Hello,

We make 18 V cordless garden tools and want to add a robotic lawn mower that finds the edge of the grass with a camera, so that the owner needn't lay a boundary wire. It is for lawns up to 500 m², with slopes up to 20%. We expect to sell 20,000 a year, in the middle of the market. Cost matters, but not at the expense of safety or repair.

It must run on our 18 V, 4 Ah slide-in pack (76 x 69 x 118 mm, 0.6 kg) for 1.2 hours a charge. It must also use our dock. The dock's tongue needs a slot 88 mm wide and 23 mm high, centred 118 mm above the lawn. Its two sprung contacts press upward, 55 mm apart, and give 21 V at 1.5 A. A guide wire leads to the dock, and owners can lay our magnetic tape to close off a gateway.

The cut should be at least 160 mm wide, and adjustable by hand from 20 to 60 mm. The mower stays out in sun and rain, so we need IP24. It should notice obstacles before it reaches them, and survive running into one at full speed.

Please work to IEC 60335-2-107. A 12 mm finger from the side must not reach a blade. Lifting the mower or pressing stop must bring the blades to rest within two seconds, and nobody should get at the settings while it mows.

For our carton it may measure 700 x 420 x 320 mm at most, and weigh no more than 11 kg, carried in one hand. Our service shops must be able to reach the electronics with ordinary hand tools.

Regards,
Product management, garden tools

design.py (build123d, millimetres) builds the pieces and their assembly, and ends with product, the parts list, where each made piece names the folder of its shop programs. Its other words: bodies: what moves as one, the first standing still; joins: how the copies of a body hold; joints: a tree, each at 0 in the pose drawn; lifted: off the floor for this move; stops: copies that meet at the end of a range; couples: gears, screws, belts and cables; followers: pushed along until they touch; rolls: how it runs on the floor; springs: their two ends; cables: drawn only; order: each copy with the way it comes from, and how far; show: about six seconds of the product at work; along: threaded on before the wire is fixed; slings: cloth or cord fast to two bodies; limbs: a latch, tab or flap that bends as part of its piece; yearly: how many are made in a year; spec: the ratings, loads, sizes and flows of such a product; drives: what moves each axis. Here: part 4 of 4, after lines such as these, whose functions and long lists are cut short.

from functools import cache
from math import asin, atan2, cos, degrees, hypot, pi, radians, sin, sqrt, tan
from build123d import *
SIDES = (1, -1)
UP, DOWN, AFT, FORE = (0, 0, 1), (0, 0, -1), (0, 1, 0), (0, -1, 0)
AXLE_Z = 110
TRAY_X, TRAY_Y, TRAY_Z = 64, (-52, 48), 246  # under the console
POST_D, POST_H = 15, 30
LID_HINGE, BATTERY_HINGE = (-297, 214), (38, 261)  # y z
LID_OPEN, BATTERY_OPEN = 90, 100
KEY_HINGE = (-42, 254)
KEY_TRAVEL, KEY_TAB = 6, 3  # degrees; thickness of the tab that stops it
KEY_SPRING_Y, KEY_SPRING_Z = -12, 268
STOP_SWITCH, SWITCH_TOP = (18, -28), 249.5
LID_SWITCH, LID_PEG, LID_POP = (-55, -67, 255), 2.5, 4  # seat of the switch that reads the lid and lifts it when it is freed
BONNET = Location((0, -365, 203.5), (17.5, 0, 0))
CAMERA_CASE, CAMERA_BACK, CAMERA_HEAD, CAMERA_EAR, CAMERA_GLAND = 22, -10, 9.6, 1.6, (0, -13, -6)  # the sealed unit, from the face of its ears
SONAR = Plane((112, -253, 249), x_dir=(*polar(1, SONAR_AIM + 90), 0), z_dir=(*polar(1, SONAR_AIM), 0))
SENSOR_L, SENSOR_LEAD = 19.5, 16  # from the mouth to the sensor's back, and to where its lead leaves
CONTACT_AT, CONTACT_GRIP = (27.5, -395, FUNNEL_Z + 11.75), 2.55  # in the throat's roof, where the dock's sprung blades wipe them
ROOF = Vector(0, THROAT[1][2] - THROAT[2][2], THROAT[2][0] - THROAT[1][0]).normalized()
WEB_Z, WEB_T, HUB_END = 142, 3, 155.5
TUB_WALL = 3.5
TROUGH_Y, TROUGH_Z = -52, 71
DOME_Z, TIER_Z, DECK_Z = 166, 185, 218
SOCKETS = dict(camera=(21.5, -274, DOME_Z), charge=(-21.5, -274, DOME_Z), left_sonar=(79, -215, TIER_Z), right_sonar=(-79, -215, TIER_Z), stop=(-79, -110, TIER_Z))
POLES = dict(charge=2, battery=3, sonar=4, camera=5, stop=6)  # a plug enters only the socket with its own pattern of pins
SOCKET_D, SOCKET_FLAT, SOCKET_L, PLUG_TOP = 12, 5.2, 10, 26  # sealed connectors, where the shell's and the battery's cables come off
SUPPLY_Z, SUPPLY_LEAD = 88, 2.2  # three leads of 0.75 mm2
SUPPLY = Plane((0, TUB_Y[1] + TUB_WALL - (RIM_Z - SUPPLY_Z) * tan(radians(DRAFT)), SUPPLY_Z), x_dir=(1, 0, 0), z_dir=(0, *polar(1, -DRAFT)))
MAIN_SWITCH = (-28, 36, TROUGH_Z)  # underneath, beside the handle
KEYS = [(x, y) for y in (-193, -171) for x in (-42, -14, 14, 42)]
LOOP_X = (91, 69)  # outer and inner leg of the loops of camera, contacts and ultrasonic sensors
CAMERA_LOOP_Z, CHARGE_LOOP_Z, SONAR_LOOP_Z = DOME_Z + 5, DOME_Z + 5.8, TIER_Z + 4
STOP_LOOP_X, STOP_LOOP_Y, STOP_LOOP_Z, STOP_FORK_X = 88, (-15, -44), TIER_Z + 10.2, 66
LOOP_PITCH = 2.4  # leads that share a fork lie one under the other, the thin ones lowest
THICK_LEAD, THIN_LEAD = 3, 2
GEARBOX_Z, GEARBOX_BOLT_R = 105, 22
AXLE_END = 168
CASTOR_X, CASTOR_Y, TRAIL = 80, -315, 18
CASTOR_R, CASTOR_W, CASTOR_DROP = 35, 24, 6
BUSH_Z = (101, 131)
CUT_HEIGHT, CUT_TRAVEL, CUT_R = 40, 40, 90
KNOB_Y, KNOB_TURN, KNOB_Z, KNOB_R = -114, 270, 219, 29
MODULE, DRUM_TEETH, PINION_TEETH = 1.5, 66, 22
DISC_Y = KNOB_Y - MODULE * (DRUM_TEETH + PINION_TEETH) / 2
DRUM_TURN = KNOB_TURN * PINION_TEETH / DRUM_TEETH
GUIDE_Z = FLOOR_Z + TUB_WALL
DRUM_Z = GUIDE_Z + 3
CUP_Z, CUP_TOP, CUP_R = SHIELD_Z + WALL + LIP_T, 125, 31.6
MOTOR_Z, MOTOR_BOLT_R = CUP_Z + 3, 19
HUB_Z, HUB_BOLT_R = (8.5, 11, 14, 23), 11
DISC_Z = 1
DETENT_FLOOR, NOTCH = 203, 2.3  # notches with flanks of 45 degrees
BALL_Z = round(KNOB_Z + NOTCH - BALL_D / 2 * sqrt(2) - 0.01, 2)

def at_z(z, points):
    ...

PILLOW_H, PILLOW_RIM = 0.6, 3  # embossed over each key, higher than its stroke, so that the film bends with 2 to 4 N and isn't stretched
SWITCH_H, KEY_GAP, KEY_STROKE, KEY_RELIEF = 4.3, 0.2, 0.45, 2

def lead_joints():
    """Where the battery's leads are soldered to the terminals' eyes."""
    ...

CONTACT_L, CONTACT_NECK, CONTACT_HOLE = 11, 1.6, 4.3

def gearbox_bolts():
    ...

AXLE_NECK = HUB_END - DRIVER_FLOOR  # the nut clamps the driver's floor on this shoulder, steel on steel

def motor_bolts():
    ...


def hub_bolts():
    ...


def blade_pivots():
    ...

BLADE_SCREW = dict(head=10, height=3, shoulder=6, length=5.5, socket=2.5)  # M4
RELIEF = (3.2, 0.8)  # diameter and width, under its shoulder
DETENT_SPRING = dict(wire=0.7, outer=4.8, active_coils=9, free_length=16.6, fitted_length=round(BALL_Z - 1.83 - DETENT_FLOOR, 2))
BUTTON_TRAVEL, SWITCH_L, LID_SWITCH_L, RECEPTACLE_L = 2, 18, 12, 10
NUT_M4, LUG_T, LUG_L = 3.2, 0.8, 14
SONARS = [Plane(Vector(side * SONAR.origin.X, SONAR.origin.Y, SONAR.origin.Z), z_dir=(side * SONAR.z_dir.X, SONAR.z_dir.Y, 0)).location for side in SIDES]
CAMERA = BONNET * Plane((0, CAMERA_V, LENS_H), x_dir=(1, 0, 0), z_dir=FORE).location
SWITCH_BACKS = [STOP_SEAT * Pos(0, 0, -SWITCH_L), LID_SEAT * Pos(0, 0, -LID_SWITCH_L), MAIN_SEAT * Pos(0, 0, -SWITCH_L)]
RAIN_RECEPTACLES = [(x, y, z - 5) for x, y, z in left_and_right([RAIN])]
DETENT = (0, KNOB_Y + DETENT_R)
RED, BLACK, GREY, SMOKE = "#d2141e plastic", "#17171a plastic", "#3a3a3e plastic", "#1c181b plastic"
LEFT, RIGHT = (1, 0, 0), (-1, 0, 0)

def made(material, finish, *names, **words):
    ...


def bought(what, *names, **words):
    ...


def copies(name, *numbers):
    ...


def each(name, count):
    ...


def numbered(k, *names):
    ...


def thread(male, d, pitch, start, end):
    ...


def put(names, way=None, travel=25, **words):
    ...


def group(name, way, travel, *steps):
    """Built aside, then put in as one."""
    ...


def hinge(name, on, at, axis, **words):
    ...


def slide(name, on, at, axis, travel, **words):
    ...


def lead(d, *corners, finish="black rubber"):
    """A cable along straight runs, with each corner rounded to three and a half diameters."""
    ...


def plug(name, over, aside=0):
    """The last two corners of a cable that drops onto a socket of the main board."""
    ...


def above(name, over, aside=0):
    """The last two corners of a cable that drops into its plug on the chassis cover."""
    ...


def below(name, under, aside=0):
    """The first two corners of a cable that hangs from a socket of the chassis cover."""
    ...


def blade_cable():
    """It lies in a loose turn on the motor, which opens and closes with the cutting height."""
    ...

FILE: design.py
def stop_lead(k, d, *start, via=()):
    """From the stop switch, the lid switch or a rain pin: down into a loop on the cover, then round the keypad's tower to their plug."""
    aside, level = STOP_LEADS[k], STOP_LOOP_Z - LOOP_PITCH * k
    (x, y, z), out = SOCKETS["stop"], [start[-1][:2], *via]
    loop = at_z(level, [*out, (STOP_LOOP_X, out[-1][1]), (STOP_LOOP_X, STOP_LOOP_Y[1]), (x + aside, STOP_LOOP_Y[1])])
    return lead(d, *start, *loop, (x + aside, y + 20, z + 34), *above("stop", z + 34, aside))


def dome_loop(sign, level):
    outer, inner = (sign * x for x in LOOP_X)
    return at_z(level, [(outer, -345), (outer, -262), (inner, -262), (inner, -340)])


def charge_leads(sign, colour):
    """From a contact round a loop on the dome to the plug, and from the socket to the main board."""
    x, aside, level = SOCKETS["charge"][0], sign * 1.3, CHARGE_LOOP_Z - (0 if sign > 0 else LOOP_PITCH)
    loop = [(-66, -371, level), *dome_loop(-1, level), (x + aside, -340, level)]
    return [lead(THIN_LEAD, (sign * CONTACT_AT[0], *LUG_END), (sign * CONTACT_AT[0], -371, LUG_END[1]), (sign * CONTACT_AT[0], -371, level), *loop,
                 (x + aside, -322, level + 2), (x + aside, -300, 200), *above("charge", 200, aside), finish=colour),
            lead(2, *below("charge", 146 - aside, aside), (x - 50 + aside, -285, 146 - aside), (x - 50 + aside, -130, 130 - aside), (x - 50 + aside, -130, 169.5),
                 *plug("charge", 169.5, sign * 2), finish=colour)]


def sonar_leads(side, sign):
    x, y, z = SONAR.from_local_coords((0, -8, -SENSOR_LEAD))
    outer, inner = (sign * leg for leg in LOOP_X)
    loop = at_z(SONAR_LOOP_Z, [(sign * x, y), (outer, -205), (outer, -124), (inner, -124), (inner, -236)]) + [(inner, -236, 222)]
    inside = [(sign * 88, -255, 151), (sign * 88, -255, 128), (sign * 88, -100, 128), (sign * 88, -100, 164)]
    return [lead(THICK_LEAD, (sign * x, y, z), *loop, *above(f"{side}_sonar", 222)), lead(3, *below(f"{side}_sonar", 160), *inside, *plug(f"{side}_sonar", 164))]


def battery_leads(joint, k, colour):
    """From a terminal round a loop under the well to the plug, and from the socket to the main board."""
    (x, y, _), aside = joint, k * (SUPPLY_LEAD + 0.1)
    outer, inner = (SUPPLY.from_local_coords((aside, 0, along)) for along in (PLUG_TOP, -SOCKET_L))
    return [lead(SUPPLY_LEAD, joint, (x, y, 107), (aside, 100, 107), (aside, 100, outer.Z), outer, finish=colour),
            lead(SUPPLY_LEAD, inner, (aside, 36, inner.Z), (4 * k, 36, 162), *plug("battery", 162, 4 * k), finish=colour)]


def behind_switch(k):
    return tuple((SWITCH_BACKS[k] * Pos(0, 0, -RECEPTACLE_L)).position)


def drive_steps(k, out):
    back = tuple(-v for v in out)
    bearing = [[f"Axle inner ring-{n}", f"Axle outer ring-{n}"] for n in (2 * k - 1, 2 * k)]
    screws = range(4 * k - 3, 4 * k + 1)
    return group(f"drive {k}", out, 120, put(f"Wheel axle-{k}"), put(bearing[0], back, 30), put(bearing[1], out, 55), put(f"Bearing housing-{k}", out, 70),
                 put(f"Shaft seal-{k}", out, 45), put(f"Drive O-ring-{k}", back, 30), put(numbered(k, "Gearmotor", "Gearmotor output"), back, 30),
                 put(copies("Sealing washer", *screws), out), put(copies("Gearmotor screw", *screws), out)) + [put(copies("Drive screw", *screws), out)]


def castor_steps(k):
    bearing = [[f"Castor inner ring-{n}", f"Castor outer ring-{n}"] for n in (2 * k - 1, 2 * k)]
    wheel = group(f"castor wheel {k}", DOWN, 60, put(f"Castor wheel-{k}"), put(bearing[0], LEFT), put(f"Bearing spacer-{k}", RIGHT), put(bearing[1], RIGHT))
    return group(f"castor {k}", DOWN, 90, put(f"Castor fork-{k}"), put(f"Castor stem-{k}", UP), put(f"Lift magnet-{k}", UP), *wheel,
                 put(copies("Castor spacer", 2 * k - 1, 2 * k), DOWN, 40), put(f"Castor pin-{k}", RIGHT, 50), put(f"Pin clip-{k}", FORE)) + [put(f"Stem clip-{k}", AFT, 12), put(f"Stem cap-{k}", UP, 30)]


def sonar_steps(k, side):
    out = tuple(round(v, 3) for v in Plane(SONARS[k - 1]).z_dir)
    can = group(f"transducer {k}", out, 30, put(f"Sonar sleeve-{k}"), put(f"Transducer-{k}", tuple(-v for v in out)))
    return group(f"{side} sonar", UP, 40, put(f"{side.title()} sonar housing-1"), *can)


def wheel_steps(k, out):
    wheel = group(f"wheel {k}", out, 60, put(f"Drive wheel-{k}"), put(f"Wheel driver-{k}", tuple(-v for v in out)))
    return wheel + [put(f"{name}-{k}", out, 60) for name in ("Wheel washer", "Wheel nut", "Wheel ring", "Wheel cover")]


def connector(poles, amps, name):
    """The socket and the plug of one sealed connector."""
    rating = f"{poles} poles, keyed, {amps} A, IP67"
    return {**bought(f"sealed panel socket 12 mm, {rating}", f"{name} socket", material="PA6", finish="black plastic", grams=3.5,
                     threads=[thread(True, SOCKET_D, 0.75, (0, 0, 0), (0, 0, 0.5 - SOCKET_L)), thread(True, 10, 0.75, (0, 0, 2), (0, 0, 9))]),
            **bought(f"sealed cable plug, {rating}, with screw collar and strain relief", f"{name} plug", material="PA6", finish="black plastic", grams=3,
                     threads=[thread(False, 10, 0.75, (0, 0, 2.5), (0, 0, 9))])}


def switch(what, body, button):
    return {**bought(what, body, material="stainless steel 304", finish="stainless steel", grams=5, threads=[thread(True, 12, 0.75, (0, 0, 0), (0, 0, -10))]),
            **bought(what, button, material="stainless steel 304", finish="stainless steel", grams=0.8)}


ASTERN = tuple(round(v, 4) for v in SUPPLY.z_dir)
SIGHT = tuple(round(v, 3) for v in Plane(CAMERA).z_dir)
BEHIND = tuple(-v for v in SIGHT)
UNDER_BONNET = tuple(round(-v, 3) for v in Plane(BONNET).z_dir)
PAIRS = (("left", 1, 1), ("right", 2, -1))  # side, number of its copies, sign of its x
GEARMOTOR = "brushless planetary gear motor 42 mm, 18 V 15 W, 100:1, 27 rpm, 2 N m, with Hall encoder"
BLADE_MOTOR = "brushless motor 52 mm, 18 V 50 W, 3400 rpm, sealed, with two ball bearings and Hall sensors"
BUFFER = "rubber buffer mount 15 x 30 M4, stud 7.5 mm and tapped hole"
STOP_BUTTON = "panel push button 12 mm, momentary, raised, normally closed, 2 A, IP65, 2 mm travel, opens within 0.8 mm"
LID_BUTTON = "panel plunger switch 12 mm, normally open, 2 A, IP65, 4 mm travel against 3 N, closes in the last 1.5 mm"
MAIN_BUTTON = "panel push button 12 mm, latching on and off, flange 18, 2 A, IP67, 2 mm travel"
CAMERA_UNIT = "sealed USB camera 2 MP, 5 V, IP67, 22 x 22 case with M12 lens and potted lead"
STOP_LEADS = (2.6, 0.5, -1.3, -2.8)  # side by side in their plug
LUG_END = CONTACT_AT[1] + LUG_L, CONTACT_AT[2] + CONTACT_GRIP + NUT_M4  # y z

product = {
    "name": "Camera-guided robotic lawn mower",
    "yearly": 20000,
    "pieces": {
        **made("ASA", RED, "Shell", "Stop key", "Front guard", "Rear guard", "Wheel ring", "Height knob"),
        **made("ASA", BLACK, "Left strip", "Right strip", "Console", "Camera hood", "Left sonar housing", "Right sonar housing", "Front bumper", "Charging funnel",
               "Rear bumper"),
        **made("ASA", "#2b2b2e plastic", "Left skirt", "Right skirt"),
        **made("ASA", GREY, "Wheel cover"),
        **made("ASA", "#aeb0b3 plastic", "Camera face"),
        **made("PC", SMOKE, "Panel lid", "Battery lid", "Lid arm", "Battery arm"),
        **made("PC", "clear", "Display window", "Panel film"),
        **made("PC-ABS", GREY, "Chassis cover", "Battery well"),
        **made("PP-GF30", BLACK, "Drive wheel", "Castor wheel", "Chassis tub", "Handle", "Cup guide"),
        **made("PP-GF30", GREY, "Blade shield"),
        **made("PA6-GF30", BLACK, "Bearing housing", "Castor fork", "Motor cup", "Blade disc", "Hinge keeper", "Pinion spindle"),
        **made("acetal (POM)", "white plastic", "Height drum"),
        **made("silicone", "grey rubber", "Main gasket", "Key mat"),
        **made("rubber EPDM", "black rubber", "Sonar sleeve", "Bellows", "Stem cap"),
        **made("stainless steel 303", "stainless steel", "Wheel axle", threads=[thread(True, 8, 1.25, (0, 0, AXLE_END), (0, 0, AXLE_NECK + 2))]),
        **made("sintered stainless steel", "stainless steel", "Wheel driver"),
        **made("aluminium 6061-T6", "aluminium", "Blade hub", threads=[thread(False, 4, 0.7, (x, y, HUB_Z[1]), (x, y, HUB_Z[2] + 2)) for x, y in hub_bolts()]),
        **made("stainless steel 304", "stainless steel", "Castor stem", "Castor pin", "Rain pin"),
        # the blade screws are driven with thread-locking compound, and are renewed with the blades
        **made("bolt steel 23MnB4", "zinc steel", "Blade screw", threads=[thread(True, 4, 0.7, (0, 0, DISC_Z + BLADE_SCREW["length"]), (0, 0, DISC_Z + RELIEF[1]))]),
        **made("stainless steel 420", "stainless steel", "Blade"),
        **made("phosphor bronze", "nickel", "Battery terminal"),
        **made("brass C260", "nickel", "Charging contact", threads=[thread(True, 4, 0.7, (0, 0, -CONTACT_L), (0, 0, -CONTACT_NECK - 0.7))]),
        **made("stainless steel 304", "stainless steel", "Key spring", "Detent spring"),
        **made("FR4", "green", "Main board", "Front board", "Panel board"),
        **bought("TAPPING 3.9x13", "Cover screw", "Handle screw", "Well screw", "Drive screw", "Knob screw", "Shell screw", "Front guard screw", "Funnel screw", "Console screw"),
        **bought("TAPPING 3.9x16", "Guide screw"),
        **bought("TAPPING 2.9x13", "Sonar screw"),
        **bought("TAPPING 2.9x9.5", "Board screw", "Camera screw", "Keeper screw", "Rear guard screw"),
        **bought("TAPPING 2.9x9.5", "Hood screw", finish="blackened steel"),
        **bought("TAPPING 2.2x6.5", "Panel screw", "Display screw"),
        **bought("ISO7045 M4x16 with locking patch", "Gearmotor screw"),
        **bought("ISO7045 M4x12 with locking patch", "Motor screw"),
        **bought("ISO7045 M4x10 with locking patch", "Hub screw"),
        **bought("ISO7045 M4x8 with locking patch", "Disc screw"),
        **bought("ISO7045 M4x8", "Post screw"),  # run in freely, with liquid thread-locker, so that the rubber isn't wound up
        **bought("ISO4032 M4", "Contact nut"),
        **bought("penny washer ISO7093 M8, 24 x 2, zinc steel", "Wheel washer", material="mild steel", finish="zinc steel", grams=6.2),
        **bought("ISO7040 M8", "Wheel nut"),
        **bought("penny washer ISO7093 M4, 12 x 1, zinc steel", "Drum washer", "Hub washer", material="mild steel", finish="zinc steel", grams=0.77),
        **bought("sealing washer 4 x 8 x 1, nylon", "Sealing washer", material="PA6", finish="white plastic", grams=0.04),
        **bought("crimp ring terminal M4 for 0.75 mm2", "Ring terminal", material="tinned copper", finish="tin", grams=0.8),
        **bought("INSERT M4x8", "Shell insert"),
        **bought("INSERT M4x6", "Disc insert"),
        **bought("DIN6799 7", "Stem clip", "Pin clip"),
        **bought("BEARING 6001 2RS", "Axle inner ring", material="bearing steel 100Cr6", finish="bright steel", grams=5.5),
        **bought("BEARING 6001 2RS", "Axle outer ring", material="bearing steel 100Cr6", finish="bright steel", grams=16),
        **bought("BEARING 608 2RS", "Castor inner ring", material="bearing steel 100Cr6", finish="bright steel", grams=3),
        **bought("BEARING 608 2RS", "Castor outer ring", material="bearing steel 100Cr6", finish="bright steel", grams=9),
        **bought("ORING 54x2", "Drive O-ring"),
        **bought("ORING 98x2", "Guide O-ring"),
        **bought("ORING 45x1.5", "Motor O-ring"),
        **bought("ORING 12x1.5", "Spindle O-ring", "Socket O-ring", "Switch O-ring"),
        **bought("ORING 20x1.5", "Vent O-ring"),
        **bought("MAGNET 6x3", "Lift magnet", "Lid magnet", "Well magnet"),
        **bought("MAGNET 10x5", "Bump magnet"),
        **bought("BALL 5", "Detent ball"),
        **bought("parallel key DIN6885 A 2 x 2 x 10, steel C45", "Hub key", material="steel C45", finish="bright steel", grams=0.3),
        **bought("distance ring 8.2 x 12 x 2.3, stainless", "Castor spacer", material="stainless steel 304", finish="stainless steel", grams=1.1),
        **bought("bearing spacer 8.2 x 12 x 10, aluminium", "Bearing spacer", material="aluminium", finish="aluminium", grams=1.6),
        **bought("rotary shaft seal 12 x 22 x 7, type AS, nbr", "Shaft seal", material="rubber", finish="black rubber", grams=4.1),
        **bought("flanged plain bush 8 x 10 x 10, flange 15, plastic", "Castor bush", material="filled pa6 with solid lubricant", finish="dark grey plastic", grams=0.55),
        **bought("push-in breather for a 20 mm hole, water-repellent mesh, IP54, 30 l/min at 5 mbar", "Vent", material="PA6", finish="black plastic", grams=2.2),
        **bought("polyurethane potting resin, 5 ml", "Potting", material="polyurethane resin", finish="black plastic", grams=6),
        **bought("cable tie 3.6 x 300, nylon", "Bellows tie", material="PA6", finish="black plastic", grams=1.4, flexible=True),
        **bought(BUFFER, "Post foot", material="zinc steel", finish="zinc steel", grams=2.5, threads=[thread(False, 4, 0.7, (0, 0, 0), (0, 0, 6))]),
        **bought(BUFFER, "Post rubber", material="rubber, 55 shore a", finish="black rubber", grams=5.3),
        **bought(BUFFER, "Post stud", material="zinc steel", finish="zinc steel", grams=2.7, threads=[thread(True, 4, 0.7, (0, 0, POST_H), (0, 0, POST_H + 7.5))]),
        **bought(GEARMOTOR, "Gearmotor", material="steel", finish="zinc steel", grams=674,
                 threads=[thread(False, 4, 0.7, (x, y, GEARBOX_Z), (x, y, GEARBOX_Z - 7.5)) for x, y in gearbox_bolts()]),
        **bought(GEARMOTOR, "Gearmotor output", material="steel", finish="bright steel", grams=16),
        **bought(BLADE_MOTOR, "Blade motor", material="steel", finish="black paint", grams=470,
                 threads=[thread(False, 4, 0.7, (x, y, MOTOR_Z), (x, y, MOTOR_Z + 8)) for x, y in motor_bolts()]),
        **bought(BLADE_MOTOR, "Blade rotor", material="steel", finish="bright steel", grams=37, threads=[thread(False, 4, 0.7, (0, 0, HUB_Z[0] + 0.5), (0, 0, HUB_Z[0] + 11.5))]),
        **bought("lithium-ion slide battery pack 18 V 4.0 Ah, with protection circuit and thermistor", "Battery", material="PC-ABS", finish=BLACK, grams=600),
        **bought("character LCD module 1602, 16 x 2, 80 x 36, 5 V", "Display", material="glass-filled epoxy board", finish="green", grams=33),
        **bought("vision processor module 5 V 3 W, with Wi-Fi, Bluetooth and heat sink", "Vision module", material="glass-filled epoxy board", finish="green", grams=32),
        **bought("magnetometer sensor module 3.3 V, 30 x 14, I2C", "Tape sensor", material="glass-filled epoxy board", finish="green", grams=1.6),
        **bought(CAMERA_UNIT, "Camera", material="PC-ABS", finish="black plastic", grams=14),
        **bought(CAMERA_UNIT, "Camera glass", material="glass", finish="clear", grams=0.3),
        **bought("sealed ultrasonic ranging sensor 16 mm, 40 kHz, 3.3 V 15 mA, IP67, with its own transformer drive and band-pass receiver, trigger in and echo out",
                 "Transducer", material="aluminium", finish="black paint", grams=8),
        **switch(STOP_BUTTON, "Stop switch", "Switch button"), **switch(LID_BUTTON, "Lid switch", "Lid button"), **switch(MAIN_BUTTON, "Main switch", "Main button"),
        **connector(POLES["camera"], 2, "Camera"), **connector(POLES["charge"], 5, "Charge"), **connector(POLES["sonar"], 2, "Sonar"), **connector(POLES["stop"], 2, "Stop"),
        **connector(POLES["battery"], 12, "Battery"),
        **bought("panel nut M12 x 0.75, 14 across flats", "Socket nut", "Switch nut", material="nickel brass", finish="nickel", grams=1.1,
                 threads=[thread(False, SOCKET_D, 0.75, (0, 0, 0), (0, 0, 3))]),
        **bought("push-on housing with two crimp receptacles for 2.8 x 0.5 tabs", "Tab housing", material="PA6", finish="white plastic", grams=0.7),
        **bought("insulated crimp receptacle for a 3 mm pin", "Pin receptacle", material="tinned copper", finish="tin", grams=0.5),
    },
    "bodies": {
        "frame": ["Chassis tub-1"],
        **{f"{side} wheel": numbered(k, "Gearmotor output", "Wheel axle", "Wheel driver", "Drive wheel", "Wheel washer", "Wheel nut", "Wheel ring", "Wheel cover")
           + copies("Axle inner ring", 2 * k - 1, 2 * k) for side, k, _ in PAIRS},
        **{f"{side} castor": numbered(k, "Castor stem", "Stem clip", "Lift magnet", "Castor fork", "Castor pin", "Pin clip", "Bearing spacer")
           + copies("Castor inner ring", 2 * k - 1, 2 * k) + copies("Castor spacer", 2 * k - 1, 2 * k) for side, k, _ in PAIRS},
        **{f"{side} castor wheel": [f"Castor wheel-{k}"] + copies("Castor outer ring", 2 * k - 1, 2 * k) for side, k, _ in PAIRS},
        "height knob": numbered(1, "Height knob", "Knob screw", "Pinion spindle"),
        "detent": ["Detent ball-1"],
        "height drum": ["Height drum-1"],
        "cutting height": numbered(1, "Motor cup", "Motor O-ring", "Blade motor", "Blade shield") + each("Motor screw", 4),
        "blade disc": numbered(1, "Blade rotor", "Hub key", "Blade hub", "Hub washer", "Hub screw", "Blade disc") + each("Disc screw", 3) + each("Disc insert", 3) + each("Blade screw", 3),
        **{f"blade {k}": [f"Blade-{k}"] for k in (1, 2, 3)},
        "panel lid": ["Panel lid-1"] + each("Lid arm", 2),
        "battery lid": ["Battery lid-1", "Lid magnet-1"] + each("Battery arm", 2),
        "stop key": ["Stop key-1"],
        "stop button": ["Switch button-1"],
        "lid button": ["Lid button-1"],
        "main button": ["Main button-1"],
    },
    "joins": [
        *[[name, "Chassis tub-1", "press"] for name in each("Castor bush", 4)],  # sold 0.1 to 0.2 over their housing, drawn at its size
        *[[name, "Chassis tub-1", "press"] for name in each("Stem cap", 2)],
        *[[name, "Shell-1", "press"] for name in each("Shell insert", 4)],  # knurled, and melted in
        *[[name, "Blade disc-1", "press"] for name in each("Disc insert", 3)],  # knurled, and melted in
        *[[name, "Shell-1", "glue"] for name in each("Bump magnet", 2)],
        *[[name, "Console-1", "press"] for name in each("Rain pin", 2)],
        *[[*numbered(k, "Pin receptacle", "Rain pin"), "press"] for k in (1, 2)],
        *[[name, f"{place} switch-1", "press"] for name, place in zip(each("Tab housing", 3), ("Stop", "Lid", "Main"))],
        *[[name, "Battery well-1", "press"] for name in each("Battery terminal", 3)],
        *[[f"{name} arm-{k}", lid, "weld"] for name, lid in (("Lid", "Panel lid-1"), ("Battery", "Battery lid-1")) for k in (1, 2)],
        *[[f"Axle inner ring-{n}", f"Wheel axle-{(n + 1) // 2}", "press"] for n in range(1, 5)],
        *[[f"Castor outer ring-{n}", f"Castor wheel-{(n + 1) // 2}", "press"] for n in range(1, 5)],
        *[join for side, k, _ in PAIRS for join in (
            [*numbered(k, "Shaft seal", "Bearing housing"), "press"], [*numbered(k, "Wheel cover", "Drive wheel"), "snap"],
            [*numbered(k, "Wheel driver", "Drive wheel"), "press"],
            [*numbered(k, "Castor stem", "Castor fork"), "press"], [*numbered(k, "Lift magnet", "Castor stem"), "glue"],
            [*numbered(k, "Stem clip", "Castor stem"), "snap"], [*numbered(k, "Pin clip", "Castor pin"), "snap"],
            [*numbered(k, "Transducer", "Sonar sleeve"), "press"], [f"Sonar sleeve-{k}", f"{side.title()} sonar housing-1", "snap"],
            [f"{side.title()} strip-1", "Shell-1", "glue"])],  # the strips by adhesive tape
        ["Potting-1", "Battery well-1", "glue"], ["Vent-1", "Chassis cover-1", "snap"],
        ["Display window-1", "Chassis cover-1", "glue"], ["Panel film-1", "Chassis cover-1", "glue"], ["Panel film-1", "Display window-1", "glue"],
        ["Camera face-1", "Camera hood-1", "glue"], ["Camera glass-1", "Camera-1", "glue"],
        ["Well magnet-1", "Battery well-1", "glue"], ["Lid magnet-1", "Battery lid-1", "glue"],
        ["Battery-1", "Battery well-1", "snap"],  # the pack's own sprung latch, which its button frees
        ["Bellows-1", "Cup guide-1", "press"], ["Bellows tie-1", "Bellows-1", "clamp"],
        ["Bellows-1", "Blade shield-1", "press"],  # the motor screws squeeze its lip between shield and cup
    ],
    "joints": [
        *[hinge(f"{side} wheel", "frame", (sign * WEB_Z, 0, AXLE_Z), LEFT) for side, _, sign in PAIRS],
        *[{**hinge(f"{side} castor", "frame", (sign * CASTOR_X, CASTOR_Y, BUSH_Z[0]), UP), "type": "turn-slide", "range": {"slide": [-CASTOR_DROP, 0]}, "lifted": True}
          for side, _, sign in PAIRS],
        *[hinge(f"{side} castor wheel", f"{side} castor", (sign * CASTOR_X, CASTOR_Y + TRAIL, CASTOR_R), LEFT) for side, _, sign in PAIRS],
        hinge("height knob", "frame", (0, KNOB_Y, KNOB_Z), DOWN, range=[-KNOB_TURN / 2, KNOB_TURN / 2], holds_by=["Detent ball-1", "Height knob-1"]),
        slide("detent", "frame", (*DETENT, BALL_Z), UP, [-1.5, 0]),
        hinge("height drum", "frame", (0, DISC_Y, DRUM_Z), UP, range=[-DRUM_TURN / 2, DRUM_TURN / 2]),
        slide("cutting height", "frame", (0, DISC_Y, GUIDE_Z), UP, [-CUT_TRAVEL / 2, CUT_TRAVEL / 2]),
        hinge("blade disc", "cutting height", (0, DISC_Y, CUT_HEIGHT + CUP_Z), UP),
        *[hinge(f"blade {k + 1}", "blade disc", (x, DISC_Y + y, CUT_HEIGHT), UP, holds_by="load") for k, (x, y) in enumerate(blade_pivots())],
        # the stop key latches the panel lid, so that keys and knob are reached only after a stop; opened, it stays past its balance
        hinge("panel lid", "frame", (0, *LID_HINGE), LEFT, range=[0, LID_OPEN], holds_by=["Stop key-1", "Panel lid-1"], after={"stop key": KEY_TRAVEL}),
        # a pair of magnets keeps the battery lid shut; opened, it falls back
        hinge("battery lid", "frame", (0, *BATTERY_HINGE), LEFT, range=[0, BATTERY_OPEN], holds_by="hand"),
        hinge("stop key", "frame", (0, *KEY_HINGE), RIGHT, range=[0, KEY_TRAVEL]),
        slide("stop button", "frame", (*STOP_SWITCH, SWITCH_TOP), DOWN, [0, BUTTON_TRAVEL]),
        slide("lid button", "frame", LID_SWITCH, UP, [0, LID_POP]),
        slide("main button", "frame", MAIN_SWITCH, UP, [0, BUTTON_TRAVEL], holds_by=["Main switch-1", "Main button-1"]),
    ],
    "stops": [
        {"joint": "stop key", "at": 0, "between": ["Stop key-1", "Console-1"]},
        {"joint": "stop key", "at": KEY_TRAVEL, "between": ["Stop key-1", "Shell-1"]},
        *[{"joint": "height knob", "at": side * KNOB_TURN / 2, "between": ["Height knob-1", "Chassis cover-1"]} for side in SIDES],
    ],
    "couples": [{"follows": "height drum", "drive": "height knob", "ratio": PINION_TEETH / DRUM_TEETH, "between": ["Height drum-1", "Pinion spindle-1"]}],
    "followers": [
        {"joint": "cutting height", "between": ["Motor cup-1", "Height drum-1"], "toward": -1},
        {"joint": "detent", "between": ["Detent ball-1", "Height knob-1"], "toward": 1},
        {"joint": "stop button", "between": ["Switch button-1", "Stop key-1"], "toward": -1},
        {"joint": "lid button", "between": ["Lid button-1", "Panel lid-1"], "toward": 1},
    ],
    "springs": [
        {"copy": "Key spring-1", "from": ["frame", [0, KEY_SPRING_Y, TRAY_Z]], "to": ["stop key", [0, KEY_SPRING_Y, KEY_SPRING_Z]]},
        {"copy": "Detent spring-1", "from": ["frame", [*DETENT, DETENT_FLOOR]], "to": ["detent", [*DETENT, DETENT_FLOOR + DETENT_SPRING["fitted_length"]]]},
    ],
    "limbs": [{"name": f"key {k + 1}", "of": "Key mat-1", "box": [[x - 9, y - 8, DECK_Z - TUB_WALL - 1.5], [x + 9, y + 8, DECK_Z + PILLOW_H]],
               "at": [x - 13, y, DECK_Z - TUB_WALL], "axis": list(AFT), "range": [0, round(degrees(KEY_STROKE / 13), 1)]} for k, (x, y) in enumerate(KEYS)],
    "slings": [["Bellows-1", "frame", "cutting height"]],  # a rubber bellows that folds, and is never taut
    "rolls": {"along": list(FORE), "wheels": [[f"{side} {joint}", f"{piece}-{k}"] for joint, piece in (("wheel", "Drive wheel"), ("castor wheel", "Castor wheel")) for side, k, _ in PAIRS]},
    "drives": [
        *[{"joint": f"{side} wheel", "by": numbered(k, "Gearmotor", "Gearmotor output"), "rated": 2, "peak": 4, "speed": 162} for side, k, _ in PAIRS],
        {"joint": "blade disc", "by": ["Blade motor-1", "Blade rotor-1"], "rated": 0.14, "peak": 0.28, "speed": 20400},
    ],

    # Rails:
    #   18 V, 10 A fuse: from the battery, by two leads and its thermistor's. The dock's 21 V 1.5 A comes in by the two contact leads, a fuse, a diode
    #     and a transistor, which the controller closes only while the pack is neither full, hot nor cold.
    #   18 V drive rail, 9 A peak: behind a soft-start transistor and the relay, whose coil current runs through the stop switch, the lid switch and a latch
    #     that only a new start sets again. At rest the relay puts the brake resistor across this rail, and the controller reads the rail before each start.
    #   18 V control rail, 0.6 A: from pack or dock, through a transistor that the main switch works and that the controller drops at low charge. It feeds all below.
    #   12 V, 0.1 A: regulator, for the drivers' gates.
    #   5 V, 2 A: step-down converter, for the relay, vision module, camera, display, Hall sensors, front board and panel board; these two make their own 3.3 V.
    #   3.3 V, 0.3 A: regulator, for controller, inertial unit and, filtered, the ultrasonic sensors.
    # Loads and inputs:
    #   each wheel motor (0.9 A, 1.8 A peak) and the blade motor (3 A, 5.5 A peak): a three-phase driver of its own, one cable with three phases and five Hall leads;
    #     they brake into the resistor, at 5 A at most, and their windings are shorted only once the rail is under 1.3 V
    #   on the shell, each by a sealed plug with its own number of poles: camera (USB, to the vision module), charging contacts, each ultrasonic sensor,
    #     and stop switch, lid switch and rain pins together
    #   main switch, front board (lift and bump sensors, guide-wire coil, and from it the tape sensor), vision module, and panel board with the display: one cable each
    # Their loops let the shell rise 300 and the cover 200 with every plug in. The shell's loops lie pinched in forks on the cover.
    "cables": [
        *[cable for joint, k, colour in zip(lead_joints(), (-1, 0, 1), ("black", "yellow", "red")) for cable in battery_leads(joint, k, colour + " rubber")],
        lead(2, behind_switch(2), (*MAIN_SWITCH[:2], 158), *plug("switch", 158)),
        *[lead(4, (sign * 20, 19, AXLE_Z), (sign * 20, 37, AXLE_Z), (sign * 20, 37, 172), *plug(side, 172)) for side, _, sign in PAIRS],
        blade_cable(),
        lead(3.5, (30, -306, 151), (30, -288, 151), (64, -250, 151), (64, -140, 165), *plug("front", 165)),
        lead(2, (0, -334, 124.5), (0, -334, 133), (-25, -320, 133), (-25, -320, 144.5)),  # tape sensor
        lead(3.5, (-26, -274, 129), (-64, -274, 129), (-64, -140, 165), *plug("vision", 165)),
        lead(3.5, (-28, -165, 204.5), (-28, -66, 204.5), (-28, -66, 176), (-28, -30, 176), (40, -30, 176), (40, -58, 171), *plug("panel", 166)),
        lead(1, (-13, -209.5, 205.3), (-13, -209.5, 197), (0, -199, 197), (0, -199, 206.3), finish="grey rubber"),  # display
        lead(THICK_LEAD, (CAMERA * Pos(CAMERA_GLAND)).position, (0, -388, 183), (66, -378, 179), *dome_loop(1, CAMERA_LOOP_Z), (21.5, -340, 183),
             (21.5, -320, 186), (21.5, -300, 203.5), *above("camera", 203.5)),
        lead(3, *below("camera", 144.5), (74, -274, 149), (74, -205, 149), (74, -205, 127.5), (74, -274, 127.5), (26, -274, 129)),
        *charge_leads(1, "red rubber"), *charge_leads(-1, "black rubber"),
        *[cable for side, _, sign in PAIRS for cable in sonar_leads(side, sign)],
        stop_lead(0, THIN_LEAD, behind_switch(0)),
        stop_lead(1, THIN_LEAD, behind_switch(1), (*LID_SWITCH[:2], 224), (LID_SWITCH[0], STOP_LOOP_Y[0], 224)),
        *[stop_lead(k, 1.4, (x, y, z - RECEPTACLE_L), (x / 3, y, 250), via=[(30, STOP_LOOP_Y[0])]) for k, (x, y, z) in zip((3, 2), RAIN_RECEPTACLES)],
        lead(3.5, *below("stop", 158), (-90, -75, 158), (-90, 25, 165), (-64, 25, 165), (-64, -10, 165), *plug("stop", 167)),
    ],
    "order": [
        put("Chassis tub-1"), put(copies("Castor bush", 1, 3), DOWN), put(copies("Castor bush", 2, 4), UP),
        put("Socket O-ring-6", ASTERN), put("Battery socket-1", ASTERN), put("Socket nut-6", [-v for v in ASTERN]),
        put("Switch O-ring-1", DOWN), put(["Main switch-1", "Main button-1"], DOWN, 40), put("Switch nut-3", UP, 30), put("Tab housing-3", UP),
        *castor_steps(1), *castor_steps(2), *drive_steps(1, LEFT), *drive_steps(2, RIGHT),
        put("Guide O-ring-1", UP, 60),
        *group("cutting unit", UP, 110, put("Cup guide-1"), put("Height drum-1", UP, 90), put("Motor cup-1", UP, 130), put("Motor O-ring-1", UP, 130),
               *group("blade motor", UP, 150, put(["Blade motor-1", "Blade rotor-1"]), put("Hub key-1", LEFT))),
        put(each("Drum washer", 6), UP), put(each("Guide screw", 6), UP), put("Pinion spindle-1", UP, 40),
        put("Bellows-1", DOWN, 70), put("Blade shield-1", DOWN, 50), put(each("Motor screw", 4), DOWN), put("Bellows tie-1", in_place="tied"),
        put("Blade hub-1", DOWN), put("Hub washer-1", DOWN), put("Hub screw-1", DOWN),
        *group("disc", DOWN, 40, put("Blade disc-1"), put(each("Disc insert", 3), DOWN), put(each("Blade", 3), DOWN), put(each("Blade screw", 3), DOWN)),
        put(each("Disc screw", 3), DOWN),
        put("Tape sensor-1", UP, 50), put(copies("Board screw", 11, 12), UP),
        put(numbered(1, "Main board", "Front board", "Vision module"), UP, 50), put(each("Board screw", 10), UP), put("Main gasket-1", UP),
        *group("cover", UP, 100, put("Chassis cover-1"), put(each("Socket O-ring", 5) + ["Vent O-ring-1", "Display window-1"], UP),
               put(numbered(1, "Camera socket", "Charge socket", "Stop socket", "Vent") + each("Sonar socket", 2), UP),
               put(each("Socket nut", 5), DOWN), put("Panel film-1", UP), put("Key mat-1", DOWN, 70),
               put(["Panel board-1", "Display-1"], DOWN, 70), put(each("Panel screw", 2) + each("Display screw", 4), DOWN)),
        put(each("Cover screw", 12), UP), put(["Spindle O-ring-1", "Detent spring-1"], UP), put("Detent ball-1", UP), put("Height knob-1", UP), put("Knob screw-1", UP),
        put("Handle-1", DOWN), put(each("Handle screw", 4), DOWN),
        *group("battery well", UP, 60, put("Battery well-1"), put(each("Battery terminal", 3), DOWN, 45), put("Potting-1", in_place="poured"), put("Well magnet-1", UP)),
        put(each("Well screw", 4), UP), put("Battery plug-1", ASTERN), put("Battery-1", UP, 130),
        put(numbered(1, "Camera plug", "Charge plug", "Stop plug") + each("Sonar plug", 2), UP),  # while the shell is held above the chassis, on its leads' loops
        *group("shell", UP, 260, put("Shell-1"), put(each("Shell insert", 4) + each("Bump magnet", 2), DOWN), put(["Left strip-1", "Right strip-1"], UP),
               *[put(numbered(k, "Post stud", "Post rubber", "Post foot"), DOWN) for k in range(1, 5)],
               put(["Stop switch-1", "Switch button-1"], UP, 40), put(["Lid switch-1", "Lid button-1"], UP, 40), put(each("Switch nut", 2), DOWN), put(each("Tab housing", 2), DOWN),
               {"group": "panel lid", "steps": [put("Panel lid-1"), put(each("Lid arm", 2), DOWN)]},
               put("@panel lid", turn={"at": [0, *LID_HINGE], "axis": list(LEFT), "angle": 55}, path=[[0, 0, -3.8], [0, 9, 0], [0, 24, 8], [0, 0, 90]]),
               put("Hinge keeper-1", DOWN), put(each("Keeper screw", 4), DOWN),
               put("Key spring-1", UP, 50), put("Stop key-1", UP, 40),
               *group("battery lid", UP, 160, put("Battery lid-1"), put(each("Battery arm", 2) + ["Lid magnet-1"], DOWN)),
               *group("console", UP, 40, put("Console-1"), put(each("Rain pin", 2), UP), put(each("Pin receptacle", 2), DOWN)), put(each("Console screw", 6), DOWN),
               *sonar_steps(1, "left"), *sonar_steps(2, "right"), put(each("Sonar screw", 4), DOWN),
               *group("camera pod", UP, 50, put("Camera hood-1"),
                      *group("camera face", UNDER_BONNET, 50, put("Camera face-1"), put(["Camera-1", "Camera glass-1"], BEHIND), put(each("Camera screw", 2), BEHIND))),
               put(each("Hood screw", 2), UP),
               *group("front bumper", FORE, 70, put("Front bumper-1"),
                      put("Charging funnel-1", FORE, 60), put("Front guard-1", FORE, 40), put(each("Funnel screw", 2) + each("Front guard screw", 2), AFT),
                      put(each("Charging contact", 2), path=[[round(v, 2) for v in ROOF * -12], [0, -60, 0]]),
                      *[put(names, [round(v, 3) for v in ROOF]) for names in (copies("Contact nut", 1, 2), each("Ring terminal", 2), copies("Contact nut", 3, 4))]),
               put(copies("Shell screw", 7, 8, 9, 10), AFT),
               *group("rear bumper", AFT, 70, put("Rear bumper-1"), put("Rear guard-1", AFT), put(each("Rear guard screw", 2), FORE)),
               put(copies("Shell screw", 11, 12, 13, 14), FORE),
               put("Left skirt-1", LEFT, 70), put(copies("Shell screw", 1, 3, 5), RIGHT), put("Right skirt-1", RIGHT, 70), put(copies("Shell screw", 2, 4, 6), LEFT)),
        # the loops are pressed into their forks through the wheel arches, the front ones before the shell is quite down
        put(each("Post screw", 4), DOWN),
        *wheel_steps(1, LEFT), *wheel_steps(2, RIGHT),
    ],
    "show": [
        {"move": {"stop key": KEY_TRAVEL}, "seconds": 0.2},
        {"move": {"panel lid": LID_OPEN}, "seconds": 0.7},
        {"move": {"height knob": -KNOB_TURN / 2, "stop key": 0}, "seconds": 0.8},
        {"move": {"panel lid": 5, "stop key": KEY_TRAVEL}, "seconds": 0.5},
        {"move": {"panel lid": 0}, "seconds": 0.15},
        {"move": {"stop key": 0}, "seconds": 0.15},
        {"move": {"roll": 750, "blade disc": -4320}, "seconds": 2.5, "steady": True},
        {"move": {"roll": 550, "blade disc": -5760}, "seconds": 0.8, "steady": True},
        {"move": {"stop key": KEY_TRAVEL}, "seconds": 0.3},
    ],
    "spec": {"size": [615, 372, 286], "grams": 9500, "volts": 18, "watts": 55, "ip": 24, "run_hours": 1.2,
             "work": [{"drive": "height knob", "by": "hand", "out": "cutting height", "travel": CUT_TRAVEL, "newtons": 12}],
             "loads": [{"on": "Handle-1", "newtons": 95, "way": list(AFT), "at": [0, 134, TROUGH_Z - 7]},
                       {"on": "Front bumper-1", "newtons": 130, "way": list(AFT), "at": [0, -422, 75]}, {"joint": "stop key", "newtons": 150}]},
}
